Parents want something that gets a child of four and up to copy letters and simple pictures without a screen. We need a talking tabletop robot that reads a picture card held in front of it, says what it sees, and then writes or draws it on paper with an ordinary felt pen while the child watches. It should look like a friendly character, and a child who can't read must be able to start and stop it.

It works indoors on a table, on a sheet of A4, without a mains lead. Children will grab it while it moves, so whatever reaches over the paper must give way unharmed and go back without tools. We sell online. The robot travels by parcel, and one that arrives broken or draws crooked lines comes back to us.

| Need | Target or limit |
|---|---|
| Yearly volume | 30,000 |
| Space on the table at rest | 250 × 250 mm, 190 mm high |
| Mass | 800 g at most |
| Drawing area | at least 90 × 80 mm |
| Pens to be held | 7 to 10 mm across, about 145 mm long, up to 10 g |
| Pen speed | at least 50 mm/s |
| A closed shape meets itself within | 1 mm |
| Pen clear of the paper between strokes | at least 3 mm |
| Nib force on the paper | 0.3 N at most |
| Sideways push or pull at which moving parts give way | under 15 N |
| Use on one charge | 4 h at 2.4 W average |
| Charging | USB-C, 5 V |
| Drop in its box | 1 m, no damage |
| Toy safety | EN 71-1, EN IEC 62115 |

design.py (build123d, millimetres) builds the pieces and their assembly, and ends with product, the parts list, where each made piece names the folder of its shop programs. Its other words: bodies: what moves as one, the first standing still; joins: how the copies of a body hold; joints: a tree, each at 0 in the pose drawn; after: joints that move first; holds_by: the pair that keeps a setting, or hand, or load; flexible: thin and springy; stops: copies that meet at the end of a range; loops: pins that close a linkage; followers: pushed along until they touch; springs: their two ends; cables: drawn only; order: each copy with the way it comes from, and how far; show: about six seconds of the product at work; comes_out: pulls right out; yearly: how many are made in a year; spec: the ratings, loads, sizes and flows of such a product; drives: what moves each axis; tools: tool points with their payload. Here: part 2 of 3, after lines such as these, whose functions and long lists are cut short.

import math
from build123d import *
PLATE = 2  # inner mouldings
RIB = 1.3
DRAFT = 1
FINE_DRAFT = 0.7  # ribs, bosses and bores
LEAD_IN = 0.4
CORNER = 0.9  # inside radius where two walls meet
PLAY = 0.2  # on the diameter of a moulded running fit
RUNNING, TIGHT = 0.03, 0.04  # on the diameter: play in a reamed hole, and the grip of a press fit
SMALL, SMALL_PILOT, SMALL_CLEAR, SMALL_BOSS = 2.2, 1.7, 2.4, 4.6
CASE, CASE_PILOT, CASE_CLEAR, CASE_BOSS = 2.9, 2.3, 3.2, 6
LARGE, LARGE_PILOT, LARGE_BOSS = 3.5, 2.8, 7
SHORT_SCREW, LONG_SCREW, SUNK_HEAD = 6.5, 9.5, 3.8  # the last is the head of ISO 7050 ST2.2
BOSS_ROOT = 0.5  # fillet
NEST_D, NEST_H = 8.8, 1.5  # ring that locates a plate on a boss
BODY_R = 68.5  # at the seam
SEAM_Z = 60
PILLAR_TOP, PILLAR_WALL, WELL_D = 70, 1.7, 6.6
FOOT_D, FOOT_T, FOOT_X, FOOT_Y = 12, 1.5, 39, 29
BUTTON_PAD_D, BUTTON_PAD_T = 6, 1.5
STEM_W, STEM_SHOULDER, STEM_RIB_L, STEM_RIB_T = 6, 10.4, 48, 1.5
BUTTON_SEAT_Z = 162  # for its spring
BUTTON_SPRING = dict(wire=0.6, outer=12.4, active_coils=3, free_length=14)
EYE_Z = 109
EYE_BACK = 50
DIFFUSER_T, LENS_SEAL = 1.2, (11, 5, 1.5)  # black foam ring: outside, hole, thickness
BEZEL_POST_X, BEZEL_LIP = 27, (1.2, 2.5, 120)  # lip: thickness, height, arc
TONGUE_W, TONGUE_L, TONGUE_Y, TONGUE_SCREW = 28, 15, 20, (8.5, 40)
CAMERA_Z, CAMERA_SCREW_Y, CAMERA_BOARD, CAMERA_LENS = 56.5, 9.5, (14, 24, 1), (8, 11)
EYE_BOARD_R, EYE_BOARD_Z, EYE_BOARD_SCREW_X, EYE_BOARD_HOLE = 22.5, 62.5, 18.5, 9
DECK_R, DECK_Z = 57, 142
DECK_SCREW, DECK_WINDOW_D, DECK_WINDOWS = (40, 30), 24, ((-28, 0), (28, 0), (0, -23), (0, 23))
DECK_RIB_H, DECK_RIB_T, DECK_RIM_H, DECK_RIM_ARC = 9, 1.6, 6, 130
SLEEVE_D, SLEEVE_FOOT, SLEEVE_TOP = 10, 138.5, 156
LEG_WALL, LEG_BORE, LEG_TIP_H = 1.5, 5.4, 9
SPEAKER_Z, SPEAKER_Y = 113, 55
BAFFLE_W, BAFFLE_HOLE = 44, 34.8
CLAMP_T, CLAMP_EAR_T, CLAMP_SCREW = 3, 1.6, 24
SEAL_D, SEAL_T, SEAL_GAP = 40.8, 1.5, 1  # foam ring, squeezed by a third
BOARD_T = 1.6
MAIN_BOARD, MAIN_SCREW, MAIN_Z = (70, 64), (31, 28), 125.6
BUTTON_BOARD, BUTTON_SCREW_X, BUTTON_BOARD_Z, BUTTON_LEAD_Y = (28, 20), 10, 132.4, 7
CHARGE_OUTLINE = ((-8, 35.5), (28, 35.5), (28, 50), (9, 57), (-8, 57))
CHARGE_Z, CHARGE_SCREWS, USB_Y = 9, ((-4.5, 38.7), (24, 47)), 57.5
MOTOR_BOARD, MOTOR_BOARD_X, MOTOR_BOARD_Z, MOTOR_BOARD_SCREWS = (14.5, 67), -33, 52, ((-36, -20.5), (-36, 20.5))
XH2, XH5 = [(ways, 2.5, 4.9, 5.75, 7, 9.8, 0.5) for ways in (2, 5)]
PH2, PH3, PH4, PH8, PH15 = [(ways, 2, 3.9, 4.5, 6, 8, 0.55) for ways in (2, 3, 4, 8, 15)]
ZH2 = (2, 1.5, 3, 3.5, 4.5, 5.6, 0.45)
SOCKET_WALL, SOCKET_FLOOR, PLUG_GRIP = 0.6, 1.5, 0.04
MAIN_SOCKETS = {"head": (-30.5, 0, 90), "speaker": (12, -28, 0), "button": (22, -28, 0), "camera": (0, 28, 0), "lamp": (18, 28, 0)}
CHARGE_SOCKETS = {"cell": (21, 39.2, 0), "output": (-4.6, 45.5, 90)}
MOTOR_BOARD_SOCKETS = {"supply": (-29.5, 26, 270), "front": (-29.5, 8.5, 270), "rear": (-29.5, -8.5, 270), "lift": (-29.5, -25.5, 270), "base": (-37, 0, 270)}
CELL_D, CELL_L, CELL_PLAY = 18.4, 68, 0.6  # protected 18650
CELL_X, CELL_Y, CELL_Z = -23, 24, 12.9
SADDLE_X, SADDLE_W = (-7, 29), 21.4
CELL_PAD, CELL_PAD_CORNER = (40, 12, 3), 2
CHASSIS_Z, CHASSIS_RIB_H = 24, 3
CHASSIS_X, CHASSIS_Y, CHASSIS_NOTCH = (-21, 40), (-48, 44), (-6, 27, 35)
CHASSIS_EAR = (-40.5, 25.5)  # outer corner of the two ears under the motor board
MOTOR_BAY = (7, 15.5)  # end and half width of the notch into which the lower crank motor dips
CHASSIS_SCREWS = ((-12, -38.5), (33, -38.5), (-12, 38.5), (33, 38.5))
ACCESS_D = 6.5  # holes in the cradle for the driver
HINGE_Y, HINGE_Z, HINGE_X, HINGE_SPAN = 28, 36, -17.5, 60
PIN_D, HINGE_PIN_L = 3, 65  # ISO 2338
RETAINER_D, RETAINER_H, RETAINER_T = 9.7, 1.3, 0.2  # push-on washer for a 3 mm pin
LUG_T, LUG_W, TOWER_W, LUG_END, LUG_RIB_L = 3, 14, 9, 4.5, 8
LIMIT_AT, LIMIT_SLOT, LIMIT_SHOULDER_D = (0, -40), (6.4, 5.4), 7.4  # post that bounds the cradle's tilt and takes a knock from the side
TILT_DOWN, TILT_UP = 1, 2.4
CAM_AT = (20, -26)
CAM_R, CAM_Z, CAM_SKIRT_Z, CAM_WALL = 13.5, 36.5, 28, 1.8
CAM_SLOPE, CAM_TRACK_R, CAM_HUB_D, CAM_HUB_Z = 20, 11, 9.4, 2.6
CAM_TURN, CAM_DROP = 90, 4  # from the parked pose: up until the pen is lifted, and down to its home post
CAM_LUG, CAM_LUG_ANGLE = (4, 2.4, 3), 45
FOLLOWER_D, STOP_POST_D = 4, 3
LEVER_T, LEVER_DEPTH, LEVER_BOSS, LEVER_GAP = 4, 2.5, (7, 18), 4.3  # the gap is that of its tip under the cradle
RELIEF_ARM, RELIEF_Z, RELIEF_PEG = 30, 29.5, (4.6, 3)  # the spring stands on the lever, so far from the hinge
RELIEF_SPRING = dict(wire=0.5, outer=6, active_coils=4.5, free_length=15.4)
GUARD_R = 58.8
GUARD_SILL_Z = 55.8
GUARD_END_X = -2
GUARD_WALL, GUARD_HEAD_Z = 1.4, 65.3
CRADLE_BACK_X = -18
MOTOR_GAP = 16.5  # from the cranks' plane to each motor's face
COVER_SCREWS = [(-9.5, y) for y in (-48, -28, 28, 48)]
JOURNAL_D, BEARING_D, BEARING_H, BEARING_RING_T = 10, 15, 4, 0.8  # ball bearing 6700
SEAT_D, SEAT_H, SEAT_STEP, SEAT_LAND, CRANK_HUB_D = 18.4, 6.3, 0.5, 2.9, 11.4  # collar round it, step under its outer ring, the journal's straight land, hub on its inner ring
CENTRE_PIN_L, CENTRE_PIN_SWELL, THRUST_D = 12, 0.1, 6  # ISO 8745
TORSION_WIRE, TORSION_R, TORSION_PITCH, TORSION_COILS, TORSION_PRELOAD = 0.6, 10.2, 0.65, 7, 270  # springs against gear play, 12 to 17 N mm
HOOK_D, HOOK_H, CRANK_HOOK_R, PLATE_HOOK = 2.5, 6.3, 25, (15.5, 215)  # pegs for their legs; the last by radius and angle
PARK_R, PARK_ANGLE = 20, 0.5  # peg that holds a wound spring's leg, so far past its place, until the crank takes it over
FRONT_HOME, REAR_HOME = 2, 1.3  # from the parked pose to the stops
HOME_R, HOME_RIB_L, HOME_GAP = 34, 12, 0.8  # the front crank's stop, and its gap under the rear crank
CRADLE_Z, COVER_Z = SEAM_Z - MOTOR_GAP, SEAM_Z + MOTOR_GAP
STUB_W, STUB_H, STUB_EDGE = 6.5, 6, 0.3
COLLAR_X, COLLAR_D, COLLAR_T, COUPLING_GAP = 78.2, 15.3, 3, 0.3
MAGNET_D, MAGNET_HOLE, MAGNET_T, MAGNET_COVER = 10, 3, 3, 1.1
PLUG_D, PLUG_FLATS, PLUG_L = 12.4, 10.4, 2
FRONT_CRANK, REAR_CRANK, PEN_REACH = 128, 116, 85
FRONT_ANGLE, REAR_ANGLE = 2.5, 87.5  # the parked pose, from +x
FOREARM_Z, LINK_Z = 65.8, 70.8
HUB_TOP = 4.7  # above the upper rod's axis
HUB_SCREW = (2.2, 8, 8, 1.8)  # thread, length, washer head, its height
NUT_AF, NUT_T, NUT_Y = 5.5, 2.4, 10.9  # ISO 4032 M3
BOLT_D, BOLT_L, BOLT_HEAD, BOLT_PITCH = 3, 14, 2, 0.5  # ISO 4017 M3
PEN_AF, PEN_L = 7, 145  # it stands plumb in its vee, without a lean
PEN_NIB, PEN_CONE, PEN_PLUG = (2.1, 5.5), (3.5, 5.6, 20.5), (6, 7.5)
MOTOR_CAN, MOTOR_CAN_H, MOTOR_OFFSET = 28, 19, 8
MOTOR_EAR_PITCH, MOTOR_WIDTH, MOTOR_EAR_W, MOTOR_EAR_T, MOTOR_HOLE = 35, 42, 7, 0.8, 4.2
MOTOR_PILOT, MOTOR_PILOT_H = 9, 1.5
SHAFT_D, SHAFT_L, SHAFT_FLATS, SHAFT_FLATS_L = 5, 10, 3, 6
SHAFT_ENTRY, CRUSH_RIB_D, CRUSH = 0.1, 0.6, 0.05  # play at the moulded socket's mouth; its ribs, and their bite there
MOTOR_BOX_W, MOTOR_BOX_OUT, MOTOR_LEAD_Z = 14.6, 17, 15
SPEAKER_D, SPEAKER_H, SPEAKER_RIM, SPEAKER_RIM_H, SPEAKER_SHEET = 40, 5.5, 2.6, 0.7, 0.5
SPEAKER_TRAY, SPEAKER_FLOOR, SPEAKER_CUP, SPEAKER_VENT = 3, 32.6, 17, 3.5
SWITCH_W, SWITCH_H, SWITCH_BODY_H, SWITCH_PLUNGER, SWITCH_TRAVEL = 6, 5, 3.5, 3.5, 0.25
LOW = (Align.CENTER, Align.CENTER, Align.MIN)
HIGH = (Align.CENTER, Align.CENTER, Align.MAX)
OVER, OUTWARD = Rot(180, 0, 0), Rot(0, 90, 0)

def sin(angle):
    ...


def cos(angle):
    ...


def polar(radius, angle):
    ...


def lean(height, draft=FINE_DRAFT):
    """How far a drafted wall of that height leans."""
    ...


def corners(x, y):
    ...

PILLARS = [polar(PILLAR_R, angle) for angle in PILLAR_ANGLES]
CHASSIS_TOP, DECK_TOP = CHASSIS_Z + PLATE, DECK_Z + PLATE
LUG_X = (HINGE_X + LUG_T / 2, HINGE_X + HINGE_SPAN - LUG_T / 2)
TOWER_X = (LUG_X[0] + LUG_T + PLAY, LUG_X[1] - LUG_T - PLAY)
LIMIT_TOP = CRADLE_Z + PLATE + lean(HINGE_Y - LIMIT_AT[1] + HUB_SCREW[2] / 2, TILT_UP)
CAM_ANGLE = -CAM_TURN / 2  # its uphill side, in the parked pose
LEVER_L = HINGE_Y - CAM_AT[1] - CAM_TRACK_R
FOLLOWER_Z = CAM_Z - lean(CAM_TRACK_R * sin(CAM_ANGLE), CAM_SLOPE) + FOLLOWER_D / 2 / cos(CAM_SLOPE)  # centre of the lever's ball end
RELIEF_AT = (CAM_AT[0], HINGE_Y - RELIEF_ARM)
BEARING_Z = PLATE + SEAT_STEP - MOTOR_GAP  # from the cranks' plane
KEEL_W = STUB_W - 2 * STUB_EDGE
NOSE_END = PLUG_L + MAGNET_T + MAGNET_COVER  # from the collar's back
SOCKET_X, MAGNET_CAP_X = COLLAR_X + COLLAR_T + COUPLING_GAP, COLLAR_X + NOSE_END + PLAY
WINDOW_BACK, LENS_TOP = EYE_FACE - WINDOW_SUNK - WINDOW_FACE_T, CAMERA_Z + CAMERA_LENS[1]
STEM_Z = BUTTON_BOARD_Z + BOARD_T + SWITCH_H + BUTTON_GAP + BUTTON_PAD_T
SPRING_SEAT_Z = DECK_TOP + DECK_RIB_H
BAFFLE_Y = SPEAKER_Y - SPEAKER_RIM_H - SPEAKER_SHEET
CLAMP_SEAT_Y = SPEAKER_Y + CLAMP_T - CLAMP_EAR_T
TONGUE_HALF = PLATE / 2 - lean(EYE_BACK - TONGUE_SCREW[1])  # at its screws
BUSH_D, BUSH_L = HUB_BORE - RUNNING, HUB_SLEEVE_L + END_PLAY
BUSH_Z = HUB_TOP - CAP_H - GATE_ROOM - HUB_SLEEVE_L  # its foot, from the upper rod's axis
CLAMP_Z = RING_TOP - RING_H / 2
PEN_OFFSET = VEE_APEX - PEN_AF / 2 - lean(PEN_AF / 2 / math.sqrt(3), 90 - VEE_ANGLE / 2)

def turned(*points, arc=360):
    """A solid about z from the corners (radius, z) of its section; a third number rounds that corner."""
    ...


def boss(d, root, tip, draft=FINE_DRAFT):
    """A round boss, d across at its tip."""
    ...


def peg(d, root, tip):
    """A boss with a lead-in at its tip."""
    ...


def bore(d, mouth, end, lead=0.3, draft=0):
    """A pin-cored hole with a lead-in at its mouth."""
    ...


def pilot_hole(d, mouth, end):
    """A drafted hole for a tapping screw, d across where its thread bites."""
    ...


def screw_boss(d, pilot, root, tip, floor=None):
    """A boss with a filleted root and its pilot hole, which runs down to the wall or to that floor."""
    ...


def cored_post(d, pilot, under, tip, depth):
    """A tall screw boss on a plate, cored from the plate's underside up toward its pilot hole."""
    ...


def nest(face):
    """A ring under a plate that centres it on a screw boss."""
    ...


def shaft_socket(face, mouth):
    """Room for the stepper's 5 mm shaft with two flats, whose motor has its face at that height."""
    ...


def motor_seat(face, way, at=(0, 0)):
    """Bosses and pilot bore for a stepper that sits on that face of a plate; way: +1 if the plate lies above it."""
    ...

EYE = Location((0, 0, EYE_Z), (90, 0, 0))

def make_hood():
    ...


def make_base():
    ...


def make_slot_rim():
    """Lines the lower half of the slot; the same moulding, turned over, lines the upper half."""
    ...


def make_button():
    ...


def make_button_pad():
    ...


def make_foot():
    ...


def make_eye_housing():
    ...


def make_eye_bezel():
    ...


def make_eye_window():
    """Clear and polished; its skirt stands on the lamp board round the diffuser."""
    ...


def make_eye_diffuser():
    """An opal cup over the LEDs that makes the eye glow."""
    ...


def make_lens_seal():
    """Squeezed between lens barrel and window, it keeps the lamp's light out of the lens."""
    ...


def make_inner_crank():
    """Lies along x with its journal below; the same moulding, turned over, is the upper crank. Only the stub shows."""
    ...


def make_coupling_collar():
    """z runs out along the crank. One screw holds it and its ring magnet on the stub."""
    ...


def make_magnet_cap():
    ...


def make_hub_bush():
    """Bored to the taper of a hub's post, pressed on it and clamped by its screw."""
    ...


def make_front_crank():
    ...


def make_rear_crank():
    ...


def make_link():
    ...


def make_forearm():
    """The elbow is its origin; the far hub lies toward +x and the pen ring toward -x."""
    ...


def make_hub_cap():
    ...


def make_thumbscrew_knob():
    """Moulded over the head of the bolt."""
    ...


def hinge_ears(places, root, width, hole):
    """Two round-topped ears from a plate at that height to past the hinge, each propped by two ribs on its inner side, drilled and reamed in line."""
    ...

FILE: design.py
def make_chassis():
    """Carries the hinge, the lift motor and the motor board, and straps the cell down."""
    (x0, x1), (y0, y1), (notch0, notch1, notch_y), (ear_x, ear_y) = CHASSIS_X, CHASSIS_Y, CHASSIS_NOTCH, CHASSIS_EAR
    (lug_l, lug_w, lug_h), (bay_x, bay_y), (boss_d, boss_l) = CAM_LUG, MOTOR_BAY, LEVER_BOSS
    track = CAM_R + lug_l / 2 + 0.5
    stop_angle = CAM_ANGLE - CAM_DROP + CAM_LUG_ANGLE - math.degrees(math.asin((lug_w + STOP_POST_D) / 2 / track)) - 0.3
    with BuildPart() as chassis:
        with BuildSketch(Plane.XY.offset(CHASSIS_Z)) as outline:
            Polygon((x0, y0), (x1, y0), (x1, y1), (notch1, y1), (notch1, notch_y), (notch0, notch_y), (notch0, y1), (x0, y1),
                    (x0, ear_y), (ear_x, ear_y), (ear_x, bay_y), (bay_x, bay_y), (bay_x, -bay_y), (ear_x, -bay_y), (ear_x, -ear_y), (x0, -ear_y), align=None)
            fillet(outline.vertices(), 4)
        extrude(amount=PLATE)
        hinge_ears(TOWER_X, CHASSIS_TOP, TOWER_W, PIN_D - TIGHT)
        with BuildSketch(Plane.XY.offset(CHASSIS_TOP)):  # ribs between the towers and along the edge
            with Locations((sum(TOWER_X) / 2, HINGE_Y)):
                Rectangle(TOWER_X[1] - TOWER_X[0], RIB)
            with Locations((x1 - RIB, (y0 + HINGE_Y) / 2)):
                Rectangle(RIB, HINGE_Y - y0 - 2 * TOWER_W)
        extrude(amount=CHASSIS_RIB_H, taper=FINE_DRAFT)
        with BuildSketch(Plane.XY.offset(CHASSIS_TOP)):  # a rest for the lever's boss until the pin is in, and cheeks that keep it in its place
            with Locations((CAM_AT[0], HINGE_Y)):
                Rectangle(boss_l + RIB, RIB + PLAY)
        extrude(amount=HINGE_Z - boss_d / 2 - 2 * PLAY - CHASSIS_TOP, taper=FINE_DRAFT)
        with BuildSketch(Plane.XY.offset(CHASSIS_TOP)):
            with Locations((CAM_AT[0], HINGE_Y)), GridLocations(boss_l + RIB + 2 * PLAY, 0, 2, 1):
                Rectangle(RIB + PLAY, boss_d / 2)
        extrude(amount=HINGE_Z - PIN_D / 2 - 2 * PLAY - CHASSIS_TOP, taper=FINE_DRAFT)
        motor_seat(CHASSIS_Z, 1, CAM_AT)
        with Locations(Vector(CAM_AT) + Vector(polar(track, stop_angle))):  # the cam homes against this post
            add(boss(STOP_POST_D, CHASSIS_TOP, CAM_SKIRT_Z + lug_h))
        with Locations(LIMIT_AT):  # the cradle's floor plays between this shoulder and a screw's head
            add(boss(LIMIT_SHOULDER_D, CHASSIS_TOP, CRADLE_Z - lean(HINGE_Y - LIMIT_AT[1] + LIMIT_SHOULDER_D / 2, TILT_DOWN)))
            cored_post(SMALL_BOSS, SMALL_PILOT, CHASSIS_Z, LIMIT_TOP, HUB_SCREW[1] + 1)
        with Locations(*MOTOR_BOARD_SCREWS):
            cored_post(SMALL_BOSS, SMALL_PILOT, CHASSIS_Z, MOTOR_BOARD_Z, SHORT_SCREW)
        with Locations(*CHASSIS_SCREWS):
            add(nest(CHASSIS_Z))
            add(bore(CASE_CLEAR, CHASSIS_TOP, CHASSIS_Z), mode=Mode.SUBTRACT)
    return chassis.part


def make_lift_lever():
    """Turns on the hinge pin, which is z; x points to the cam and y up. As the cam raises it, its spring takes more of the weight off the nib, until its tip lifts the cradle."""
    (boss_d, boss_l), (peg_d, peg_h), seat_r, ball_r = LEVER_BOSS, RELIEF_PEG, RELIEF_SPRING["outer"] / 2, FOLLOWER_D / 2
    seat, ball, tip = RELIEF_Z - HINGE_Z, FOLLOWER_Z - HINGE_Z, CRADLE_Z - LEVER_GAP - HINGE_Z
    near, far, under = RELIEF_ARM - seat_r - 1, RELIEF_ARM + seat_r + 1, seat - LEVER_DEPTH
    with BuildPart() as lever:
        with BuildSketch():
            Polygon((0, -LEVER_DEPTH), (near - 1, under), (far + 1, under), (far + LEVER_T, ball + 1), (LEVER_L + ball_r, ball + 1), (LEVER_L + ball_r, tip),
                    (far + 1, tip), (far, seat), (near, seat), (0, LEVER_DEPTH), align=None)
        extrude(amount=LEVER_T / 2, both=True)
        for end in (-boss_l / 2, boss_l / 2):
            add(boss(boss_d, 0, end))
        add(bore(PIN_D + RUNNING, -boss_l / 2, boss_l / 2), mode=Mode.SUBTRACT)  # reamed
        with Locations(Location((RELIEF_ARM, 0, 0), (-90, 0, 0))):  # seat and peg for the spring
            add(turned((0, under), (seat_r, under), (seat_r, seat), (0, seat)))
            add(peg(peg_d, seat, seat + peg_h))
        with Locations(Location((LEVER_L, ball, 0), (-90, 0, 0))):  # the ball end that rides on the cam
            Cylinder(ball_r, 1, align=LOW)
            Sphere(ball_r, arc_size2=0, align=None)
    return lever.part


def make_lift_cam():
    """A face cam: its top is a slope that rises toward +x. The motor's face is z = 0."""
    skirt, top, hub = CAM_SKIRT_Z - CHASSIS_Z, CAM_Z - CHASSIS_Z, CAM_HUB_D / 2
    slope = Plane(origin=(0, 0, top), z_dir=(-sin(CAM_SLOPE), 0, cos(CAM_SLOPE)))
    lug_l, lug_w, lug_h = CAM_LUG
    with BuildPart() as room:
        add(boss(2 * (CAM_R - CAM_WALL) - 0.3, skirt, 2 * top))
        split(bisect_by=slope.offset(-PLATE), keep=Keep.BOTTOM)
    with BuildPart() as cam:
        add(boss(2 * CAM_R - 0.3, skirt, 2 * top))
        with Locations(Rot(0, 0, CAM_LUG_ANGLE) * Pos(CAM_R + lug_l / 2 - 0.5, 0, skirt)):
            Box(lug_l + 1, lug_w, lug_h, align=LOW)
        add(room.part, mode=Mode.SUBTRACT)
        add(turned((0, CAM_HUB_Z), (hub, CAM_HUB_Z), (hub + lean(top), top + PLATE), (0, top + PLATE)))
        split(bisect_by=slope, keep=Keep.BOTTOM)
        add(shaft_socket(0, CAM_HUB_Z), mode=Mode.SUBTRACT)
    return cam.part


def cradle_outline(z, inset=0):
    """The guard's circle, cut off square at the back."""
    with BuildSketch(Plane.XY.offset(z)) as outline:
        Circle(GUARD_R - inset)
        with Locations((CRADLE_BACK_X + inset, 0)):
            Rectangle(2 * GUARD_R, 2 * GUARD_R + 2, align=(Align.MIN, Align.CENTER), mode=Mode.INTERSECT)
        fillet(outline.vertices().group_by(Axis.X)[0], 4 - inset)
    return outline.sketch


def crank_bearing(face, way, crank_angle):
    """The collar for an inner crank's ball bearing, the two pegs for its spring, and holes to reach the chassis' screws."""
    root, step, end = [face + way * (PLATE + height) for height in (0, SEAT_STEP, SEAT_H)]
    r, mouth = (BEARING_D + PLAY) / 2, step + way * BEARING_H
    foot, sunk = SEAT_D / 2 + lean(SEAT_H), root - way * BOSS_ROOT
    add(turned((r - BEARING_RING_T, sunk), (foot + BOSS_ROOT + 0.1, sunk), (foot + BOSS_ROOT + 0.1, root), (foot, root, BOSS_ROOT), (SEAT_D / 2, end),
               (r + LEAD_IN, end), (r + lean(BEARING_H), mouth), (r, step), (r - BEARING_RING_T, step)))
    with PolarLocations((BEARING_D + CRUSH_RIB_D) / 2 - CRUSH, 6):  # ribs that the bearing crushes, by 0.1 to 0.2 in all
        add(boss(CRUSH_RIB_D, step, mouth))
    with Locations(polar(*PLATE_HOOK), polar(PARK_R, crank_angle + leg_angle(CRANK_HOOK_R) + PARK_ANGLE - leg_angle(PARK_R))):
        add(boss(HOOK_D, root, end))
    with Locations(*CHASSIS_SCREWS):
        add(boss(ACCESS_D, root + way * CORNER, face, draft=0), mode=Mode.SUBTRACT)


def make_cradle():
    """Tilts on the hinge pin with both crank motors. Its round wall is the white guard that shows in the slot."""
    floor, top = CRADLE_Z + PLATE, COVER_Z - PLATE
    with BuildPart() as cradle:
        extrude(cradle_outline(CRADLE_Z), amount=PLATE)
        extrude(cradle_outline(floor), amount=top - floor, taper=DRAFT)
        extrude(cradle_outline(top, GUARD_WALL + lean(top - floor, DRAFT)), amount=floor - top, taper=DRAFT, mode=Mode.SUBTRACT)
        fillet(cradle.faces().filter_by(Plane.XY).sort_by(Axis.Z)[1].edges(), CORNER)
        with BuildSketch(Plane.XZ):  # the window that the cranks sweep; its rear end is the rear crank's home stop
            Polygon((GUARD_END_X, GUARD_SILL_Z), (BODY_R, GUARD_SILL_Z), (BODY_R, top), (GUARD_END_X - lean(top - GUARD_SILL_Z), top), align=None)
        extrude(amount=BODY_R, both=True, mode=Mode.SUBTRACT)
        motor_seat(CRADLE_Z, 1)
        crank_bearing(CRADLE_Z, 1, FRONT_ANGLE)
        with BuildSketch(Plane.XY.offset(floor)):  # the front crank's keel homes against this rib; the rear crank passes over it
            with Locations(Rot(0, 0, FRONT_ANGLE + FRONT_HOME) * Pos(HOME_R, KEEL_W / 2 - lean(SEAM_Z - STUB_H / 2 - floor))):
                Rectangle(PLATE, HOME_RIB_L, align=(Align.CENTER, Align.MIN))
        extrude(amount=SEAM_Z - STUB_H / 2 - HOME_GAP - floor, taper=FINE_DRAFT)
        with Locations(*COVER_SCREWS):
            cored_post(CASE_BOSS, CASE_PILOT, CRADLE_Z, top, LONG_SCREW)
        hinge_ears(LUG_X, CRADLE_Z, LUG_W, PIN_D + RUNNING)
        with BuildSketch(Plane.XY.offset(CRADLE_Z)):
            with Locations(LIMIT_AT):
                SlotOverall(*LIMIT_SLOT, rotation=90)
        extrude(amount=PLATE, mode=Mode.SUBTRACT)
        with Locations(RELIEF_AT):
            add(peg(RELIEF_PEG[0], CRADLE_Z, CRADLE_Z - RELIEF_PEG[1]))
    return cradle.part


def make_cradle_cover():
    under, r = COVER_Z - PLATE, GUARD_R - 0.3
    with BuildPart() as cover:
        extrude(cradle_outline(under, GUARD_R - r), amount=PLATE)
        # skirt that closes the guard above the cranks
        root, sunk = r - GUARD_WALL - lean(under - GUARD_HEAD_Z), under + CORNER
        add(turned((r - CORNER, sunk), (r, under), (r - lean(under - GUARD_HEAD_Z), GUARD_HEAD_Z), (r - GUARD_WALL, GUARD_HEAD_Z), (root, under, CORNER), (root - 2 * CORNER, under), (root - 2 * CORNER, sunk), arc=180))
        with BuildSketch(Plane.XZ):
            Polygon((0, under), (0, GUARD_HEAD_Z), (lean(under - GUARD_HEAD_Z, DRAFT), GUARD_HEAD_Z), align=None)
        extrude(amount=BODY_R, both=True, mode=Mode.SUBTRACT)
        motor_seat(COVER_Z, -1)
        crank_bearing(COVER_Z, -1, REAR_ANGLE)
        with Locations(LIMIT_AT):  # way for the limit screw
            add(bore(HUB_SCREW[2] + 1, under, COVER_Z), mode=Mode.SUBTRACT)
        with Locations(*COVER_SCREWS):
            add(nest(under))
            add(bore(CASE_CLEAR, COVER_Z, under), mode=Mode.SUBTRACT)
    return cover.part


def leg_body(inset=0):
    """A leg of the head frame above its tip, or with an inset its hollow."""
    end, r = PILLAR_TOP + LEG_TIP_H + inset * PLATE / LEG_WALL, LEG_BORE / 2 + LEG_WALL - inset
    return turned((0, end), (r, end), (r + lean(DECK_TOP - end, DRAFT), DECK_TOP), (0, DECK_TOP))


def baffle_holes():
    """The speaker's opening and the pilot holes for its clamp."""
    with BuildPart() as holes:
        with Locations(Location((0, 0, SPEAKER_Z), (-90, 0, 0))):
            add(bore(BAFFLE_HOLE, BAFFLE_Y, BAFFLE_Y - PLATE - 1))
            with Locations((0, -CLAMP_SCREW), (0, CLAMP_SCREW)):
                add(pilot_hole(SMALL_PILOT, CLAMP_SEAT_Y, BAFFLE_Y - PLATE - 1))
    return holes.part


def deck_rib(inner, outer):
    """A rib of the head frame along x, between those radii, with its root rounded into the deck."""
    with BuildPart() as rib:
        with BuildSketch():
            with Locations((inner, 0)):
                Rectangle(outer - inner, DECK_RIB_T + lean(DECK_RIB_H), align=(Align.MIN, Align.CENTER))
        extrude(amount=DECK_RIB_H, taper=FINE_DRAFT)
        with Locations((inner, 0)):
            Box(outer - inner, DECK_RIB_T + 4 * CORNER, CORNER, align=(Align.MIN, Align.CENTER, Align.MAX))
        fillet(rib.edges().filter_by(Axis.X).group_by(Axis.Z)[1].sort_by(Axis.Y)[1:3], CORNER)
    return rib.part


def make_head_frame():
    """Screwed into the hood; it carries button, boards, speaker and eye, and its legs take the four screws from the base."""
    guide, baffle_end = (STEM_W + 2 * PLAY) / 2, SPEAKER_Z - CLAMP_SCREW - SMALL_BOSS
    with BuildPart() as frame:
        with BuildSketch(Plane.XY.offset(DECK_Z)):
            Circle(DECK_R)
            with Locations((0, BAFFLE_Y)):
                Rectangle(2 * DECK_R + 2, 2 * DECK_R, align=(Align.CENTER, Align.MAX), mode=Mode.INTERSECT)
            with Locations(*DECK_WINDOWS):
                Circle(DECK_WINDOW_D / 2, mode=Mode.SUBTRACT)
        extrude(amount=PLATE)
        with BuildSketch(Plane.XZ.offset(-BAFFLE_Y)) as baffle:  # baffle for the speaker
            half, narrow = BAFFLE_W / 2, lean(DECK_Z - baffle_end)
            Polygon((-half - narrow, DECK_Z), (-half, baffle_end), (half, baffle_end), (half + narrow, DECK_Z), align=None)
            fillet(baffle.vertices().group_by(Axis.Y)[0], half - SMALL_BOSS)
        extrude(amount=2 * PLATE)
        with BuildSketch(Plane.YZ) as back:  # its drafted back, rounded into the deck
            Polygon((BAFFLE_Y - PLATE - narrow, DECK_Z), (BAFFLE_Y - 2 * PLATE, DECK_Z), (BAFFLE_Y - 2 * PLATE, baffle_end), (BAFFLE_Y - PLATE, baffle_end), align=None)
            fillet(back.vertices().group_by(Axis.Y)[-1].sort_by(Axis.X)[-1], CORNER)
        extrude(amount=half + 1, both=True, mode=Mode.SUBTRACT)
        with Locations(*[Location((0, 0, SPEAKER_Z + side * CLAMP_SCREW), (-90, 0, 0)) for side in (-1, 1)]):
            add(boss(SMALL_BOSS, BAFFLE_Y, CLAMP_SEAT_Y))
        add(baffle_holes(), mode=Mode.SUBTRACT)
        with Locations(*PILLARS):
            add(leg_body())
            add(peg(CASE_BOSS, PILLAR_TOP + LEG_TIP_H, PILLAR_TOP))
            add(leg_body(LEG_WALL), mode=Mode.SUBTRACT)
            add(pilot_hole(CASE_PILOT, PILLAR_TOP, PILLAR_TOP + LEG_TIP_H + PLATE), mode=Mode.SUBTRACT)
        deck_under = frame.faces().filter_by(Plane.XY).filter_by_position(Axis.Z, DECK_Z - PLAY, DECK_Z + PLAY).sort_by(SortBy.AREA)[-1]
        fillet(deck_under.edges().filter_by(lambda edge: edge.is_closed and edge.radius < DECK_WINDOW_D / 2 - 1), CORNER)  # roots of the legs
        # sleeve for the button's stem and pad; ribs that seat its spring and carry a hand's push to the four screws
        add(peg(SLEEVE_D, DECK_TOP, SLEEVE_TOP))
        add(boss(SLEEVE_D, DECK_Z, SLEEVE_FOOT))
        inner, outer = SLEEVE_D / 2 - 0.5, math.hypot(*DECK_SCREW) - NEST_D / 2 - 1.5
        with Locations(*[Location((0, 0, DECK_TOP), math.degrees(math.atan2(y, x))) for x, y in corners(*DECK_SCREW)]):
            add(deck_rib(inner, outer))
        add(bore(2 * (guide + lean(SLEEVE_TOP - SLEEVE_FOOT)), SLEEVE_TOP, SLEEVE_FOOT, lead=0.15, draft=FINE_DRAFT), mode=Mode.SUBTRACT)
        with Locations(Rot(0, 0, 180)):  # rim that ties the legs to the screws
            r, top, sunk = DECK_R, DECK_TOP + DECK_RIM_H, DECK_TOP - CORNER
            root = r - RIB - lean(DECK_RIM_H, DRAFT)
            add(turned((r - CORNER, sunk), (r, DECK_TOP), (r - lean(DECK_RIM_H, DRAFT), top), (r - RIB, top), (root, DECK_TOP, CORNER), (root - 2 * CORNER, DECK_TOP), (root - 2 * CORNER, sunk), arc=DECK_RIM_ARC))
        with Locations(*[Location((x, y, DECK_TOP), (180, 0, 0)) for x, y in corners(*DECK_SCREW)]):
            add(nest(0))
            add(bore(CASE_CLEAR, PLATE, 0), mode=Mode.SUBTRACT)
        # bosses for the main board, the button board and the eye's tongue
        for places, d, pilot, end in ((corners(*MAIN_SCREW), SMALL_BOSS, SMALL_PILOT, MAIN_Z),
                                      ([(side * BUTTON_SCREW_X, 0) for side in (-1, 1)], SMALL_BOSS, SMALL_PILOT, BUTTON_BOARD_Z + BOARD_T),
                                      ([(side * TONGUE_SCREW[0], -TONGUE_SCREW[1]) for side in (-1, 1)], CASE_BOSS, CASE_PILOT, EYE_Z + TONGUE_Y + TONGUE_HALF)):
            with Locations(*places):
                screw_boss(d, pilot, DECK_Z, end)
    return frame.part


def make_speaker_clamp():
    """Presses the speaker's rim on the baffle through a foam ring, and ducts its sound to the grille."""
    with BuildPart() as clamp:
        with Locations((0, 0, SEAL_GAP)):
            Cylinder(SEAL_D / 2, CLAMP_T - SEAL_GAP, align=LOW)
        with BuildSketch(Plane.XY.offset(CLAMP_T)):
            SlotCenterToCenter(2 * CLAMP_SCREW, CASE_BOSS, rotation=90)
        extrude(amount=-CLAMP_EAR_T)
        Cylinder(BAFFLE_HOLE / 2, CLAMP_T, align=LOW, mode=Mode.SUBTRACT)
        with Locations((0, -CLAMP_SCREW), (0, CLAMP_SCREW)):
            add(bore(SMALL_CLEAR, CLAMP_T, 0), mode=Mode.SUBTRACT)
    return clamp.part


def make_speaker_seal():
    with BuildPart() as seal:
        Cylinder(SEAL_D / 2, SEAL_T, align=LOW)
        Cylinder(BAFFLE_HOLE / 2, SEAL_T, align=LOW, mode=Mode.SUBTRACT)
    return seal.part


def make_cell_pad():
    with BuildPart() as pad:
        with BuildSketch():
            RectangleRounded(*CELL_PAD[:2], CELL_PAD_CORNER)
        extrude(amount=CELL_PAD[2])
    return pad.part


def coil(spring, length):
    with BuildPart() as tube:
        Cylinder(spring["outer"] / 2, length, align=LOW)
        Cylinder(spring["outer"] / 2 - spring["wire"], length, align=LOW, mode=Mode.SUBTRACT)
    return tube.part


def make_button_spring():
    return coil(BUTTON_SPRING, BUTTON_SEAT_Z - SPRING_SEAT_Z)


def make_relief_spring():
    return coil(RELIEF_SPRING, CRADLE_Z - RELIEF_Z)


def leg_angle(peg_r):
    """How far round from a peg at that radius the leg that bears on it leaves the coil."""
    return math.degrees(math.acos((TORSION_R + (TORSION_WIRE + HOOK_D) / 2) / peg_r))

def torsion_layout(crank_angle):
    """Where a crank's spring starts on the coil, how far it winds clockwise, and the lengths of its fixed and moving leg."""
    hook_r, hook_angle = PLATE_HOOK
    start, end = hook_angle - leg_angle(hook_r), crank_angle + leg_angle(CRANK_HOOK_R)
    return start, 360 * TORSION_COILS + start - end, [r * sin(leg_angle(r)) + HOOK_D for r in (hook_r, CRANK_HOOK_R)]


def torsion_path(crank_angle, way):
    """Centre line of that spring over its plate; way: +1 if it climbs, -1 if it hangs."""
    start, wound, (fixed, moving) = torsion_layout(crank_angle)
    with BuildLine() as path:
        helix = Helix(TORSION_PITCH, TORSION_PITCH * wound / 360, TORSION_R, lefthand=way > 0, mode=Mode.PRIVATE)
        turns = Location((0, 0, way * TORSION_PITCH / 2), start) * Rot(0 if way > 0 else 180, 0, 0) * helix
        Line(turns @ 0 + Vector(polar(fixed, start + 90)), turns @ 0)
        add(turns)
        Line(turns @ 1, turns @ 1 + Vector(polar(moving, start - wound - 90)))
    return path.wire()


def torsion_spring(crank_angle, way):
    legs = torsion_path(crank_angle, way).edges().filter_by(GeomType.LINE)
    height = TORSION_PITCH * (torsion_layout(crank_angle)[1] / 360 + 1)
    with BuildPart() as spring:
        with BuildSketch():
            Circle(TORSION_R + TORSION_PITCH / 2)
            Circle(TORSION_R - TORSION_PITCH / 2, mode=Mode.SUBTRACT)
        extrude(amount=way * height)
        for leg in legs:
            with BuildSketch(Plane(origin=leg @ 0, z_dir=leg % 0)):
                Circle(TORSION_WIRE / 2)
            extrude(amount=leg.length)
    return spring.part


def make_front_crank_spring():
    return torsion_spring(FRONT_ANGLE, 1)


def make_rear_crank_spring():
    return torsion_spring(REAR_ANGLE, -1)


def make_main_board():
    with BuildPart() as board:
        with BuildSketch():
            RectangleRounded(*MAIN_BOARD, 2)
            with Locations(*corners(*MAIN_SCREW)):
                Circle(SMALL_CLEAR / 2, mode=Mode.SUBTRACT)
        extrude(amount=BOARD_T)
    return board.part


def make_motor_board():
    with BuildPart() as board:
        with BuildSketch():
            with Locations((MOTOR_BOARD_X, 0)):
                RectangleRounded(*MOTOR_BOARD, 1)
            with Locations(*MOTOR_BOARD_SCREWS):
                Circle(SMALL_CLEAR / 2, mode=Mode.SUBTRACT)
        extrude(amount=BOARD_T)
    return board.part


def make_button_board():
    with BuildPart() as board:
        with BuildSketch():
            RectangleRounded(*BUTTON_BOARD, 2)
            with Locations((-BUTTON_SCREW_X, 0), (BUTTON_SCREW_X, 0)):
                Circle(SMALL_CLEAR / 2, mode=Mode.SUBTRACT)
        extrude(amount=BOARD_T)
    return board.part


def make_lamp_board():
    with BuildPart() as board:
        with BuildSketch():
            Circle(EYE_BOARD_R)
            Circle(EYE_BOARD_HOLE / 2, mode=Mode.SUBTRACT)
            with Locations((-EYE_BOARD_SCREW_X, 0), (EYE_BOARD_SCREW_X, 0)):
                Circle(SMALL_CLEAR / 2, mode=Mode.SUBTRACT)
        extrude(amount=BOARD_T)
    return board.part


def make_charge_board():
    with BuildPart() as board:
        with BuildSketch():
            Polygon(*CHARGE_OUTLINE, align=None)
            with Locations(*CHARGE_SCREWS):
                Circle(SMALL_CLEAR / 2, mode=Mode.SUBTRACT)
        extrude(amount=BOARD_T)
    return board.part


# ---------------------------------------------------------------- bought parts

def make_pen():
    """Hexagonal fibre pen, its tip at the origin."""
    (nib_d, nib_l), (cone_d, neck_d, neck_z), (plug_d, plug_l) = PEN_NIB, PEN_CONE, PEN_PLUG
    end = PEN_L - plug_l
    with BuildPart() as pen:
        add(turned((0, 0), (0.3, 0), (nib_d / 2, nib_l / 2, 3), (nib_d / 2, nib_l), (cone_d / 2, nib_l), (cone_d / 2 + 0.1, 2 * nib_l, 10), (neck_d / 2, neck_z), (0, neck_z)))
        with BuildSketch(Plane.XY.offset(neck_z)):
            RegularPolygon(PEN_AF / 2, 6, major_radius=False)
        extrude(amount=end - neck_z)
        add(turned((0, end), (PEN_AF / 2 + 0.3, end), (PEN_AF / 2 + 0.3, end + 0.6), (plug_d / 2, end + 1.4), (plug_d / 2, PEN_L, 0.5), (0.8, PEN_L), (0.8, PEN_L - 0.5), (0, PEN_L - 0.5)))
    return pen.part


def cross_recess(top, width):
    with Locations((0, 0, top)):
        for turn in (0, 90):
            Box(width, width / 4, width / 2, rotation=(0, 0, turn), align=HIGH, mode=Mode.SUBTRACT)


def make_tapping_screw(d, length):
    head, height = 1.9 * d, 0.83 * d
    with BuildPart() as screw:
        add(turned((0, -length), (0.1 * d, -length), (d / 2, 0.8 * d - length), (d / 2, 0), (head / 2, 0), (head / 2, 0.58 * height), (head / 3, height), (0, height)))
        cross_recess(height, d)
    return screw.part


def make_hub_screw():
    d, length, washer, height = HUB_SCREW
    with BuildPart() as screw:
        add(turned((0, -length), (0.1 * d, -length), (d / 2, 0.8 * d - length), (d / 2, 0), (washer / 2, 0), (washer / 2, 0.6), (d, 0.6), (d, height, 0.8), (0, height)))
        cross_recess(height, d)
    return screw.part


def make_sunk_screw():
    r, head = SMALL / 2, SUNK_HEAD / 2
    with BuildPart() as screw:
        add(turned((0, -LONG_SCREW), (0.1 * SMALL, -LONG_SCREW), (r, 0.8 * SMALL - LONG_SCREW), (r, r - head), (head, 0), (0, 0)))
        cross_recess(0, 0.8 * SMALL)
    return screw.part


def make_bolt():
    with BuildPart() as bolt:
        with BuildSketch():
            RegularPolygon(NUT_AF / 2, 6, major_radius=False)
        extrude(amount=BOLT_HEAD)
        Cylinder(BOLT_D / 2, BOLT_L, align=HIGH)
        chamfer(bolt.edges().group_by(Axis.Z)[0], 0.35)
    return bolt.part


def make_nut():
    with BuildPart() as nut:
        with BuildSketch():
            RegularPolygon(NUT_AF / 2, 6, major_radius=False)
            Circle(BOLT_D / 2, mode=Mode.SUBTRACT)
        extrude(amount=NUT_T)
    return nut.part


def make_hinge_pin():
    with BuildPart() as pin:
        Cylinder(PIN_D / 2, HINGE_PIN_L, align=LOW)
        chamfer(pin.edges().filter_by(GeomType.CIRCLE), 0.3)
    return pin.part


def make_centre_pin():
    r, swell, end = PIN_D / 2, (PIN_D + CENTRE_PIN_SWELL) / 2, CENTRE_PIN_L / 2
    with BuildPart() as pin:
        add(turned((0, -end), (r - 0.3, -end), (swell, 0.6 - end), (swell, -1), (r, -0.3), (r, end - 0.3), (r - 0.3, end), (0, end)))
    return pin.part


def make_ring(d, hole, height):
    """Ring magnet, or one ring of a ball bearing."""
    with BuildPart() as ring:
        Cylinder(d / 2, height, align=LOW)
        Cylinder(hole / 2, height, align=LOW, mode=Mode.SUBTRACT)
        chamfer(ring.edges().filter_by(GeomType.CIRCLE), 0.15)
    return ring.part


def make_bearing_outer():
    with BuildPart() as outer:
        add(make_ring(BEARING_D, BEARING_D - 2 * BEARING_RING_T, BEARING_H))
        with Locations((0, 0, PLAY)):
            add(make_ring(BEARING_D - BEARING_RING_T, JOURNAL_D + 2 * BEARING_RING_T + 2 * RUNNING, BEARING_H - 2 * PLAY))
    return outer.part


def make_retainer():
    r, flat = PIN_D / 2 - 0.03, RETAINER_D / 3
    with BuildPart() as retainer:
        add(turned((RETAINER_D / 2, 0), (flat, 0), (r, RETAINER_H - RETAINER_T - 0.1), (r, RETAINER_H), (flat + 0.1, RETAINER_T), (RETAINER_D / 2, RETAINER_T)))
    return retainer.part


def make_cell():
    with BuildPart() as cell:
        Cylinder(CELL_D / 2, CELL_L, align=LOW)
        fillet(cell.edges().filter_by(GeomType.CIRCLE), 0.8)
    return cell.part


def make_motor():
    with BuildPart() as motor:
        with Locations((0, -MOTOR_OFFSET)):
            Cylinder(MOTOR_CAN / 2, MOTOR_CAN_H, align=HIGH)
        fillet(motor.edges().group_by(Axis.Z)[0], 0.8)
        with BuildSketch():
            with Locations((0, -MOTOR_OFFSET)):
                SlotOverall(MOTOR_WIDTH, MOTOR_EAR_W)
                with GridLocations(MOTOR_EAR_PITCH, 0, 2, 1):
                    Circle(MOTOR_HOLE / 2, mode=Mode.SUBTRACT)
        extrude(amount=-MOTOR_EAR_T)
        Cylinder(MOTOR_PILOT / 2, MOTOR_PILOT_H, align=LOW)
        Cylinder(SHAFT_D / 2 + 0.05, 12, mode=Mode.SUBTRACT)  # the shaft's bush
    return motor.part


def make_motor_cover():
    with BuildPart() as cover:
        with Locations((0, -MOTOR_OFFSET - MOTOR_BOX_OUT, 1 - MOTOR_CAN_H)):
            Box(MOTOR_BOX_W, MOTOR_BOX_OUT, MOTOR_CAN_H - 2.5, align=(Align.CENTER, Align.MIN, Align.MIN))
        fillet(cover.edges().filter_by(Axis.Z), 1)
        with Locations((0, -MOTOR_OFFSET)):
            Cylinder(MOTOR_CAN / 2, MOTOR_CAN_H, align=HIGH, mode=Mode.SUBTRACT)
    return cover.part


def make_motor_shaft():
    with BuildPart() as shaft:
        with Locations((0, 0, SHAFT_L)):
            Cylinder(SHAFT_D / 2, SHAFT_L + 5.5, align=HIGH)
        with Locations(*[(0, side * (SHAFT_FLATS + SHAFT_D) / 2, SHAFT_L) for side in (-1, 1)]):
            Box(SHAFT_D, SHAFT_D, SHAFT_FLATS_L, align=HIGH, mode=Mode.SUBTRACT)
    return shaft.part


def make_speaker_basket():
    rim, floor, face = SPEAKER_D / 2 - SPEAKER_RIM - 0.8, SPEAKER_FLOOR / 2, -SPEAKER_RIM_H
    back, bottom = face - SPEAKER_SHEET, -SPEAKER_TRAY - SPEAKER_SHEET
    with BuildPart() as basket:
        add(turned((0, -SPEAKER_TRAY), (floor, -SPEAKER_TRAY), (rim, face), (SPEAKER_D / 2, face), (SPEAKER_D / 2, back), (rim + SPEAKER_SHEET, back), (floor + 0.4, bottom), (SPEAKER_CUP / 2, bottom), (SPEAKER_CUP / 2, -SPEAKER_H, 0.5), (0, -SPEAKER_H)))
        with PolarLocations((SPEAKER_CUP + SPEAKER_FLOOR) / 4, 6):
            Cylinder(SPEAKER_VENT / 2, 2 * SPEAKER_H, mode=Mode.SUBTRACT)
    return basket.part


def make_speaker_cone():
    rim, face, dome, low = SPEAKER_D / 2 - SPEAKER_RIM, -SPEAKER_RIM_H, SPEAKER_CUP * 0.36, 0.6 - SPEAKER_TRAY
    line = [(rim - 0.02, face), (rim - 3.6, face), (dome, low), (dome / 2, low + 0.19 * dome), (0, low + 0.25 * dome)]
    with BuildPart() as cone:
        add(turned(*line, *[(r, z + 0.25) for r, z in reversed(line)]))
    return cone.part


def make_speaker_gasket():
    with BuildPart() as gasket:
        Cylinder(SPEAKER_D / 2, SPEAKER_RIM_H, align=HIGH)
        Cylinder(SPEAKER_D / 2 - SPEAKER_RIM, SPEAKER_RIM_H, align=HIGH, mode=Mode.SUBTRACT)
    return gasket.part


def make_speaker_terminals():
    with BuildPart() as terminals:
        with Locations((0, -(SPEAKER_FLOOR + SPEAKER_CUP) / 4, -SPEAKER_TRAY - SPEAKER_SHEET)):
            Box(6.5, 7.2, 0.6, align=HIGH)
    return terminals.part


def make_camera():
    """VGA camera module: board, lens holder and barrel."""
    lens_d, height = CAMERA_LENS
    with BuildPart() as camera:
        with BuildSketch():
            RectangleRounded(*CAMERA_BOARD[:2], 1)
            with Locations((0, -CAMERA_SCREW_Y), (0, CAMERA_SCREW_Y)):
                Circle(SMALL_CLEAR / 2, mode=Mode.SUBTRACT)
        extrude(amount=CAMERA_BOARD[2])
        Box(lens_d + 2, lens_d + 2, 5, align=LOW)
        add(turned((0, 0), (lens_d / 2, 0), (lens_d / 2, height, 0.5), (2.5, height), (1, height - 1), (0, height - 1)))
    return camera.part


def make_switch_body():
    with BuildPart() as body:
        Box(SWITCH_W, SWITCH_W, SWITCH_BODY_H, align=LOW)
        with Locations((0, 0, SWITCH_BODY_H)):
            Cylinder(SWITCH_PLUNGER / 2 + 0.1, 2.6, mode=Mode.SUBTRACT)
    return body.part


def make_switch_plunger():
    with BuildPart() as plunger:
        with Locations((0, 0, SWITCH_H)):
            Cylinder(SWITCH_PLUNGER / 2, SWITCH_H - SWITCH_BODY_H + 0.8, align=HIGH)
        chamfer(plunger.edges().group_by(Axis.Z)[-1], 0.15)
    return plunger.part


def make_socket(kind):
    ways, pitch, over, width, height, _, _ = kind
    length = (ways - 1) * pitch + over
    with BuildPart() as socket:
        Box(length, width, height, align=LOW)
        with Locations((0, 0, height)):
            Box(length - 2 * SOCKET_WALL, width - 2 * SOCKET_WALL, height - SOCKET_FLOOR, align=HIGH, mode=Mode.SUBTRACT)
        with Locations((0, width / 2, height)):
            Box(pitch / 2 + 0.2, 2, height - 2.5, align=HIGH, mode=Mode.SUBTRACT)
    return socket.part


def make_plug(kind):
    ways, pitch, over, width, height, mated, _ = kind
    length = (ways - 1) * pitch + over
    with BuildPart() as plug:
        with Locations((0, 0, mated)):
            Box(length - 2 * SOCKET_WALL, width - 2 * SOCKET_WALL + PLUG_GRIP, mated - SOCKET_FLOOR, align=HIGH)
            Box(length, width - 2 * SOCKET_WALL + PLUG_GRIP, 0.8, align=HIGH)
            with GridLocations(pitch, 0, ways, 1):
                Box(pitch - 0.7, 1.6, 1, align=HIGH, mode=Mode.SUBTRACT)
        with Locations((0, width / 2 - SOCKET_WALL, height)):
            Box(pitch / 2, 2 * SOCKET_WALL, height - 3, align=HIGH)
    return plug.part


# ---------------------------------------------------------------- where the pieces stand

MIRROR = Pos(0, 0, 2 * SEAM_Z) * OVER  # turns a piece over about the cranks' plane
ELBOW = Vector(polar(FRONT_CRANK, FRONT_ANGLE))
REAR_ELBOW = Vector(polar(REAR_CRANK, REAR_ANGLE))
FRONT_AT = Location((0, 0, SEAM_Z), FRONT_ANGLE)
REAR_AT = Location((0, 0, SEAM_Z), REAR_ANGLE)
FOREARM_AT = Location((ELBOW.X, ELBOW.Y, FOREARM_Z), REAR_ANGLE)
LINK_AT = Location((REAR_ELBOW.X, REAR_ELBOW.Y, LINK_Z), FRONT_ANGLE)
HUBS = [FOREARM_AT, LINK_AT, LINK_AT * Pos(FRONT_CRANK, 0, 0)]  # elbow, rear elbow, far hub
PEN_AT = FOREARM_AT * Pos(-PEN_REACH, PEN_OFFSET, -FOREARM_Z)
CLAMP_AT = FOREARM_AT * Location((-PEN_REACH, 0, CLAMP_Z), (90, 0, 0))
BOLT_AT = CLAMP_AT * Pos(0, 0, PEN_AF / 2 - PEN_OFFSET + BOLT_L)
MOTORS = [Location((0, 0, CRADLE_Z), -90), MIRROR * Location((0, 0, CRADLE_Z), -90), Location((*CAM_AT, CHASSIS_Z), -90)]  # front crank, rear crank, lift
CAM_PLACE = Location((*CAM_AT, CHASSIS_Z), CAM_ANGLE)
SHAFTS = [FRONT_AT * Pos(0, 0, -MOTOR_GAP), REAR_AT * OVER * Pos(0, 0, -MOTOR_GAP), CAM_PLACE]
BEARINGS = [place * Pos(0, 0, SEAM_Z + BEARING_Z) for place in (Location(), MIRROR)]
LEVER_AT = Plane(origin=(CAM_AT[0], HINGE_Y, HINGE_Z), x_dir=(0, -1, 0), z_dir=(-1, 0, 0)).location
TORSION_AT = (Pos(0, 0, CRADLE_Z + PLATE), Pos(0, 0, COVER_Z - PLATE))
SPEAKER_AT = Location((0, SPEAKER_Y, SPEAKER_Z), (-90, 0, 0)) * Rot(0, 0, 180)
MAIN_AT = Pos(0, 0, MAIN_Z) * OVER
SWITCH_AT = Pos(0, 0, BUTTON_BOARD_Z + BOARD_T)
SOCKETS = {name: MAIN_AT * Location((x, y, BOARD_T), turn) for name, (x, y, turn) in MAIN_SOCKETS.items()}
SOCKETS.update({name: Location((x, y, CHARGE_Z + BOARD_T), turn) for name, (x, y, turn) in CHARGE_SOCKETS.items()})
SOCKETS.update({name: Location((x, y, MOTOR_BOARD_Z + BOARD_T), turn) for name, (x, y, turn) in MOTOR_BOARD_SOCKETS.items()})
HINGE_AT = Pos(HINGE_X + HINGE_SPAN / 2, HINGE_Y, HINGE_Z) * OUTWARD
MOTOR_SOCKETS, SUPPLY_SOCKETS, HARNESS_SOCKETS = ("front", "rear", "lift"), ("output", "supply"), ("head", "base")

if __name__ == "__main__":
    rim, inner_crank, collar, magnet_cap, hub_cap, foot = make_slot_rim(), make_inner_crank(), make_coupling_collar(), make_magnet_cap(), make_hub_cap(), make_foot()
    motor, motor_cover, motor_shaft, magnet = make_motor(), make_motor_cover(), make_motor_shaft(), make_ring(MAGNET_D, MAGNET_HOLE, MAGNET_T)
    case_screw, motor_screw, hub_screw = make_tapping_screw(CASE, LONG_SCREW), make_tapping_screw(LARGE, LONG_SCREW), make_hub_screw()
    board_screw, bezel_screw = make_tapping_screw(SMALL, SHORT_SCREW), make_tapping_screw(SMALL, LONG_SCREW)
    motor_socket, motor_plug = make_socket(XH5), make_plug(XH5)
    supply_socket, supply_plug, harness_socket, harness_plug = make_socket(XH2), make_plug(XH2), make_socket(PH15), make_plug(PH15)
    retainer, hub_bush, sunk_screw = make_retainer(), make_hub_bush(), make_sunk_screw()
    bearing_outer, bearing_inner = make_bearing_outer(), make_ring(JOURNAL_D + 2 * BEARING_RING_T, JOURNAL_D, BEARING_H)
    cranks, sides = (FRONT_AT, REAR_AT), (-1, 1)
    assembly = Compound(children=[
        Location() * make_base(),  # Base-1
        Location() * make_hood(),  # Hood-1
        *[place * rim for place in (Location(), MIRROR)],  # Slot rim
        *[Pos(x, y, 0) * foot for x, y in corners(FOOT_X, FOOT_Y)],  # Foot
        Location() * make_button(),  # Button-1
        Pos(0, 0, STEM_Z - BUTTON_PAD_T) * make_button_pad(),  # Button pad-1
        Pos(0, 0, SPRING_SEAT_Z) * make_button_spring(),  # Button spring-1
        Location() * make_head_frame(),  # Head frame-1
        EYE * make_eye_housing(),  # Eye housing-1
        EYE * make_eye_bezel(),  # Eye bezel-1
        EYE * make_eye_window(),  # Eye window-1
        EYE * make_eye_diffuser(),  # Eye diffuser-1
        EYE * Pos(0, 0, WINDOW_BACK - LENS_SEAL[2]) * make_lens_seal(),  # Lens seal-1
        EYE * Pos(0, 0, CAMERA_Z) * make_camera(),  # Camera-1
        EYE * Pos(0, 0, EYE_BOARD_Z) * make_lamp_board(),  # Lamp board-1
        SPEAKER_AT * make_speaker_basket(),  # Speaker basket-1
        SPEAKER_AT * make_speaker_cone(),  # Speaker cone-1
        SPEAKER_AT * make_speaker_gasket(),  # Speaker gasket-1
        SPEAKER_AT * make_speaker_terminals(),  # Speaker terminals-1
        SPEAKER_AT * make_speaker_seal(),  # Speaker seal-1
        SPEAKER_AT * make_speaker_clamp(),  # Speaker clamp-1
        MAIN_AT * make_main_board(),  # Main board-1
        Pos(0, 0, BUTTON_BOARD_Z) * make_button_board(),  # Button board-1
        SWITCH_AT * make_switch_body(),  # Tactile switch-1
        SWITCH_AT * make_switch_plunger(),  # Switch plunger-1
        Pos(0, 0, CHARGE_Z) * make_charge_board(),  # Charge board-1
        Pos(0, 0, MOTOR_BOARD_Z) * make_motor_board(),  # Motor board-1
        *[SOCKETS[name] * motor_socket for name in MOTOR_SOCKETS],  # Motor socket
        *[SOCKETS[name] * motor_plug for name in MOTOR_SOCKETS],  # Motor plug
        SOCKETS["speaker"] * make_socket(PH2),  # Lead socket-1
        SOCKETS["speaker"] * make_plug(PH2),  # Lead plug-1
        SOCKETS["button"] * make_socket(ZH2),  # Button socket-1
        SOCKETS["button"] * make_plug(ZH2),  # Button plug-1
        SOCKETS["lamp"] * make_socket(PH4),  # Lamp socket-1
        SOCKETS["lamp"] * make_plug(PH4),  # Lamp plug-1
        *[SOCKETS[name] * supply_socket for name in SUPPLY_SOCKETS],  # Supply socket
        *[SOCKETS[name] * supply_plug for name in SUPPLY_SOCKETS],  # Supply plug
        *[SOCKETS[name] * harness_socket for name in HARNESS_SOCKETS],  # Harness socket
        *[SOCKETS[name] * harness_plug for name in HARNESS_SOCKETS],  # Harness plug
        SOCKETS["camera"] * make_socket(PH8),  # Camera socket-1
        SOCKETS["camera"] * make_plug(PH8),  # Camera plug-1
        SOCKETS["cell"] * make_socket(PH3),  # Cell socket-1
        SOCKETS["cell"] * make_plug(PH3),  # Cell plug-1
        Pos(CELL_X, CELL_Y, CELL_Z) * OUTWARD * make_cell(),  # Cell-1
        Pos(sum(SADDLE_X) / 2, CELL_Y, CHASSIS_Z - CELL_PAD[2]) * make_cell_pad(),  # Cell pad-1
        Location() * make_chassis(),  # Chassis-1
        CAM_PLACE * make_lift_cam(),  # Lift cam-1
        LEVER_AT * make_lift_lever(),  # Lift lever-1
        Pos(*RELIEF_AT, RELIEF_Z) * make_relief_spring(),  # Relief spring-1
        HINGE_AT * Pos(0, 0, -HINGE_PIN_L / 2) * make_hinge_pin(),  # Hinge pin-1
        *[HINGE_AT * turn * Pos(0, 0, HINGE_SPAN / 2 + PLAY / 2) * retainer for turn in (OVER, Location())],  # Pin retainer
        Location() * make_cradle(),  # Cradle-1
        Location() * make_cradle_cover(),  # Cradle cover-1
        *[place * motor for place in MOTORS],  # Stepper
        *[place * motor_cover for place in MOTORS],  # Stepper wire cover
        *[place * motor_shaft for place in SHAFTS],  # Stepper shaft
        *[place * bearing_outer for place in BEARINGS],  # Bearing outer ring
        *[place * bearing_inner for place in BEARINGS],  # Bearing inner ring
        *[place * inner_crank for place in (FRONT_AT, REAR_AT * OVER)],  # Inner crank
        TORSION_AT[0] * make_front_crank_spring(),  # Front crank spring-1
        TORSION_AT[1] * make_rear_crank_spring(),  # Rear crank spring-1
        Pos(0, 0, SEAM_Z) * make_centre_pin(),  # Centre pin-1
        *[place * Pos(COLLAR_X, 0, 0) * OUTWARD * collar for place in cranks],  # Coupling collar
        *[place * Pos(x, 0, 0) * OUTWARD * magnet for place in cranks for x in (COLLAR_X + PLUG_L, MAGNET_CAP_X + MAGNET_COVER)],  # Magnet
        *[place * Pos(MAGNET_CAP_X, 0, 0) * OUTWARD * magnet_cap for place in cranks],  # Magnet cap
        *[place * Pos(x, 0, 0) * OUTWARD * turn * sunk_screw for place in cranks for x, turn in ((COLLAR_X + NOSE_END, Location()), (MAGNET_CAP_X, OVER))],  # Magnet screw
        FRONT_AT * make_front_crank(),  # Front crank-1
        REAR_AT * make_rear_crank(),  # Rear crank-1
        FOREARM_AT * make_forearm(),  # Forearm-1
        LINK_AT * make_link(),  # Link-1
        *[place * Pos(0, 0, BUSH_Z) * hub_bush for place in HUBS],  # Hub bush
        *[place * Pos(0, 0, BUSH_Z + BUSH_L) * hub_screw for place in HUBS],  # Hub screw
        *[place * Pos(0, 0, HUB_TOP) * hub_cap for place in HUBS],  # Hub cap
        CLAMP_AT * Location((0, 0, NUT_Y - NUT_T), 90) * make_nut(),  # Clamp nut-1
        BOLT_AT * make_bolt(),  # Clamp bolt-1
        BOLT_AT * make_thumbscrew_knob(),  # Thumbscrew knob-1
        PEN_AT * make_pen(),  # Pen-1
        *[Pos(x, y, PILLAR_TOP - PLATE) * OVER * case_screw for x, y in PILLARS],  # Body screw
        *[Pos(x, y, CHASSIS_TOP) * case_screw for x, y in CHASSIS_SCREWS],  # Chassis screw
        Pos(*LIMIT_AT, LIMIT_TOP) * hub_screw,  # Limit screw-1
        *[Pos(x, y, COVER_Z) * case_screw for x, y in COVER_SCREWS],  # Cover screw
        *[Pos(x, y, DECK_Z) * OVER * case_screw for x, y in corners(*DECK_SCREW)],  # Frame screw
        *[EYE * Location((side * TONGUE_SCREW[0], TONGUE_Y - TONGUE_HALF, TONGUE_SCREW[1]), (90, 0, 0)) * case_screw for side in sides],  # Eye screw
        *[place * Pos(side * MOTOR_EAR_PITCH / 2, -MOTOR_OFFSET, -MOTOR_EAR_T) * OVER * motor_screw for place in MOTORS for side in sides],  # Motor screw
        *[EYE * Pos(side * BEZEL_POST_X, 0, EYE_BACK) * OVER * bezel_screw for side in sides],  # Bezel screw
        *[MAIN_AT * Pos(x, y, BOARD_T) * board_screw for x, y in corners(*MAIN_SCREW)],  # Main board screw
        *[Pos(side * BUTTON_SCREW_X, 0, BUTTON_BOARD_Z) * OVER * board_screw for side in sides],  # Button board screw
        *[Pos(x, y, CHARGE_Z + BOARD_T) * board_screw for x, y in CHARGE_SCREWS],  # Charge board screw
        *[Pos(x, y, MOTOR_BOARD_Z + BOARD_T) * board_screw for x, y in MOTOR_BOARD_SCREWS],  # Motor board screw
        *[EYE * Pos(side * EYE_BOARD_SCREW_X, 0, EYE_BOARD_Z + BOARD_T) * board_screw for side in sides],  # Lamp board screw
        *[EYE * Pos(0, side * CAMERA_SCREW_Y, CAMERA_Z + CAMERA_BOARD[2]) * board_screw for side in sides],  # Camera screw
        *[SPEAKER_AT * Pos(0, side * CLAMP_SCREW, CLAMP_T) * board_screw for side in sides],  # Speaker screw
    ])


# ---------------------------------------------------------------- the product

def point(place, x=0, y=0, z=0):
    return [round(v, 3) for v in (place * Pos(x, y, z)).position]


def heading(place, x=0, y=0, z=0):
    return [round(b - a, 3) for a, b in zip(point(place), point(place, x, y, z))]


def copies(name, count):
    return [f"{name}-{k + 1}" for k in range(count)]


def moulded(folder, finish, material="ABS"):
    return {"folder": folder, "material": material, "finish": finish}


def connector(name, grams):
    return {"bought": name, "material": "PA6", "finish": "#efe9d8 plastic", "grams": grams}


def pen_to(x, y):
    """The two cranks' moves from the parked pose that bring the pen's tip to that point of the paper."""
    reach, offset = math.hypot(PEN_REACH, PEN_OFFSET), math.degrees(math.atan2(PEN_OFFSET, PEN_REACH))
    distance, bearing = math.hypot(x, y), math.degrees(math.atan2(y, x))
    front = bearing + math.degrees(math.acos((FRONT_CRANK ** 2 + distance ** 2 - reach ** 2) / (2 * FRONT_CRANK * distance)))
    rear = front + math.degrees(math.acos((FRONT_CRANK ** 2 + reach ** 2 - distance ** 2) / (2 * FRONT_CRANK * reach))) + offset
    return {"front crank": round(front - FRONT_ANGLE, 1), "rear crank": round(rear - REAR_ANGLE, 1)}


def pen_on(x, y):
    """The same, with the turn of the cam at which the relief spring leaves NIB_FORCE on the nib there."""
    move, (still, front, rear) = pen_to(x, y), WEIGHT_MOMENT
    moment = still - front * sin(FRONT_ANGLE + move["front crank"]) - rear * sin(REAR_ANGLE + move["rear crank"]) - NIB_FORCE * (HINGE_Y - y)
    squeeze = moment / RELIEF_ARM / RELIEF_RATE - (RELIEF_SPRING["free_length"] - CRADLE_Z + RELIEF_Z)
    rise = squeeze * LEVER_L / RELIEF_ARM / lean(CAM_TRACK_R, CAM_SLOPE)
    return {**move, "lift cam": round(math.degrees(math.asin(sin(CAM_ANGLE) + rise)) - CAM_ANGLE, 1)}


def stroke(*points, seconds=0.3):
    return [{"move": pen_on(*p), "seconds": seconds, "steady": True} for p in points]


def leg_tip(k, crank_angle, end):
    return point(TORSION_AT[k], *(torsion_path(crank_angle, 1 - 2 * k) @ end))


def via(at, way, step, body="frame"):
    """A station of a lead: its middle, its heading, and the step from one core to the next."""
    return body, at, way, step


def plug_end(name, kind, way=-1):
    return via(point(SOCKETS[name], z=kind[5]), heading(SOCKETS[name], z=way), heading(SOCKETS[name], x=kind[1]))


def over_edge(name, kind, x, step):
    """A lead comes up past the motor board's edge at x, and turns down into its plug."""
    socket_x, y, _ = MOTOR_BOARD_SOCKETS[name]
    top = MOTOR_BOARD_Z + BOARD_T + kind[5] + 2
    return [via((x, y, MOTOR_BOARD_Z), UP, step), via((x, y, top), UP, step), via(((x + socket_x) / 2, y, top + abs(x - socket_x) / 2), RIGHT if x < socket_x else LEFT, step), plug_end(name, kind)]
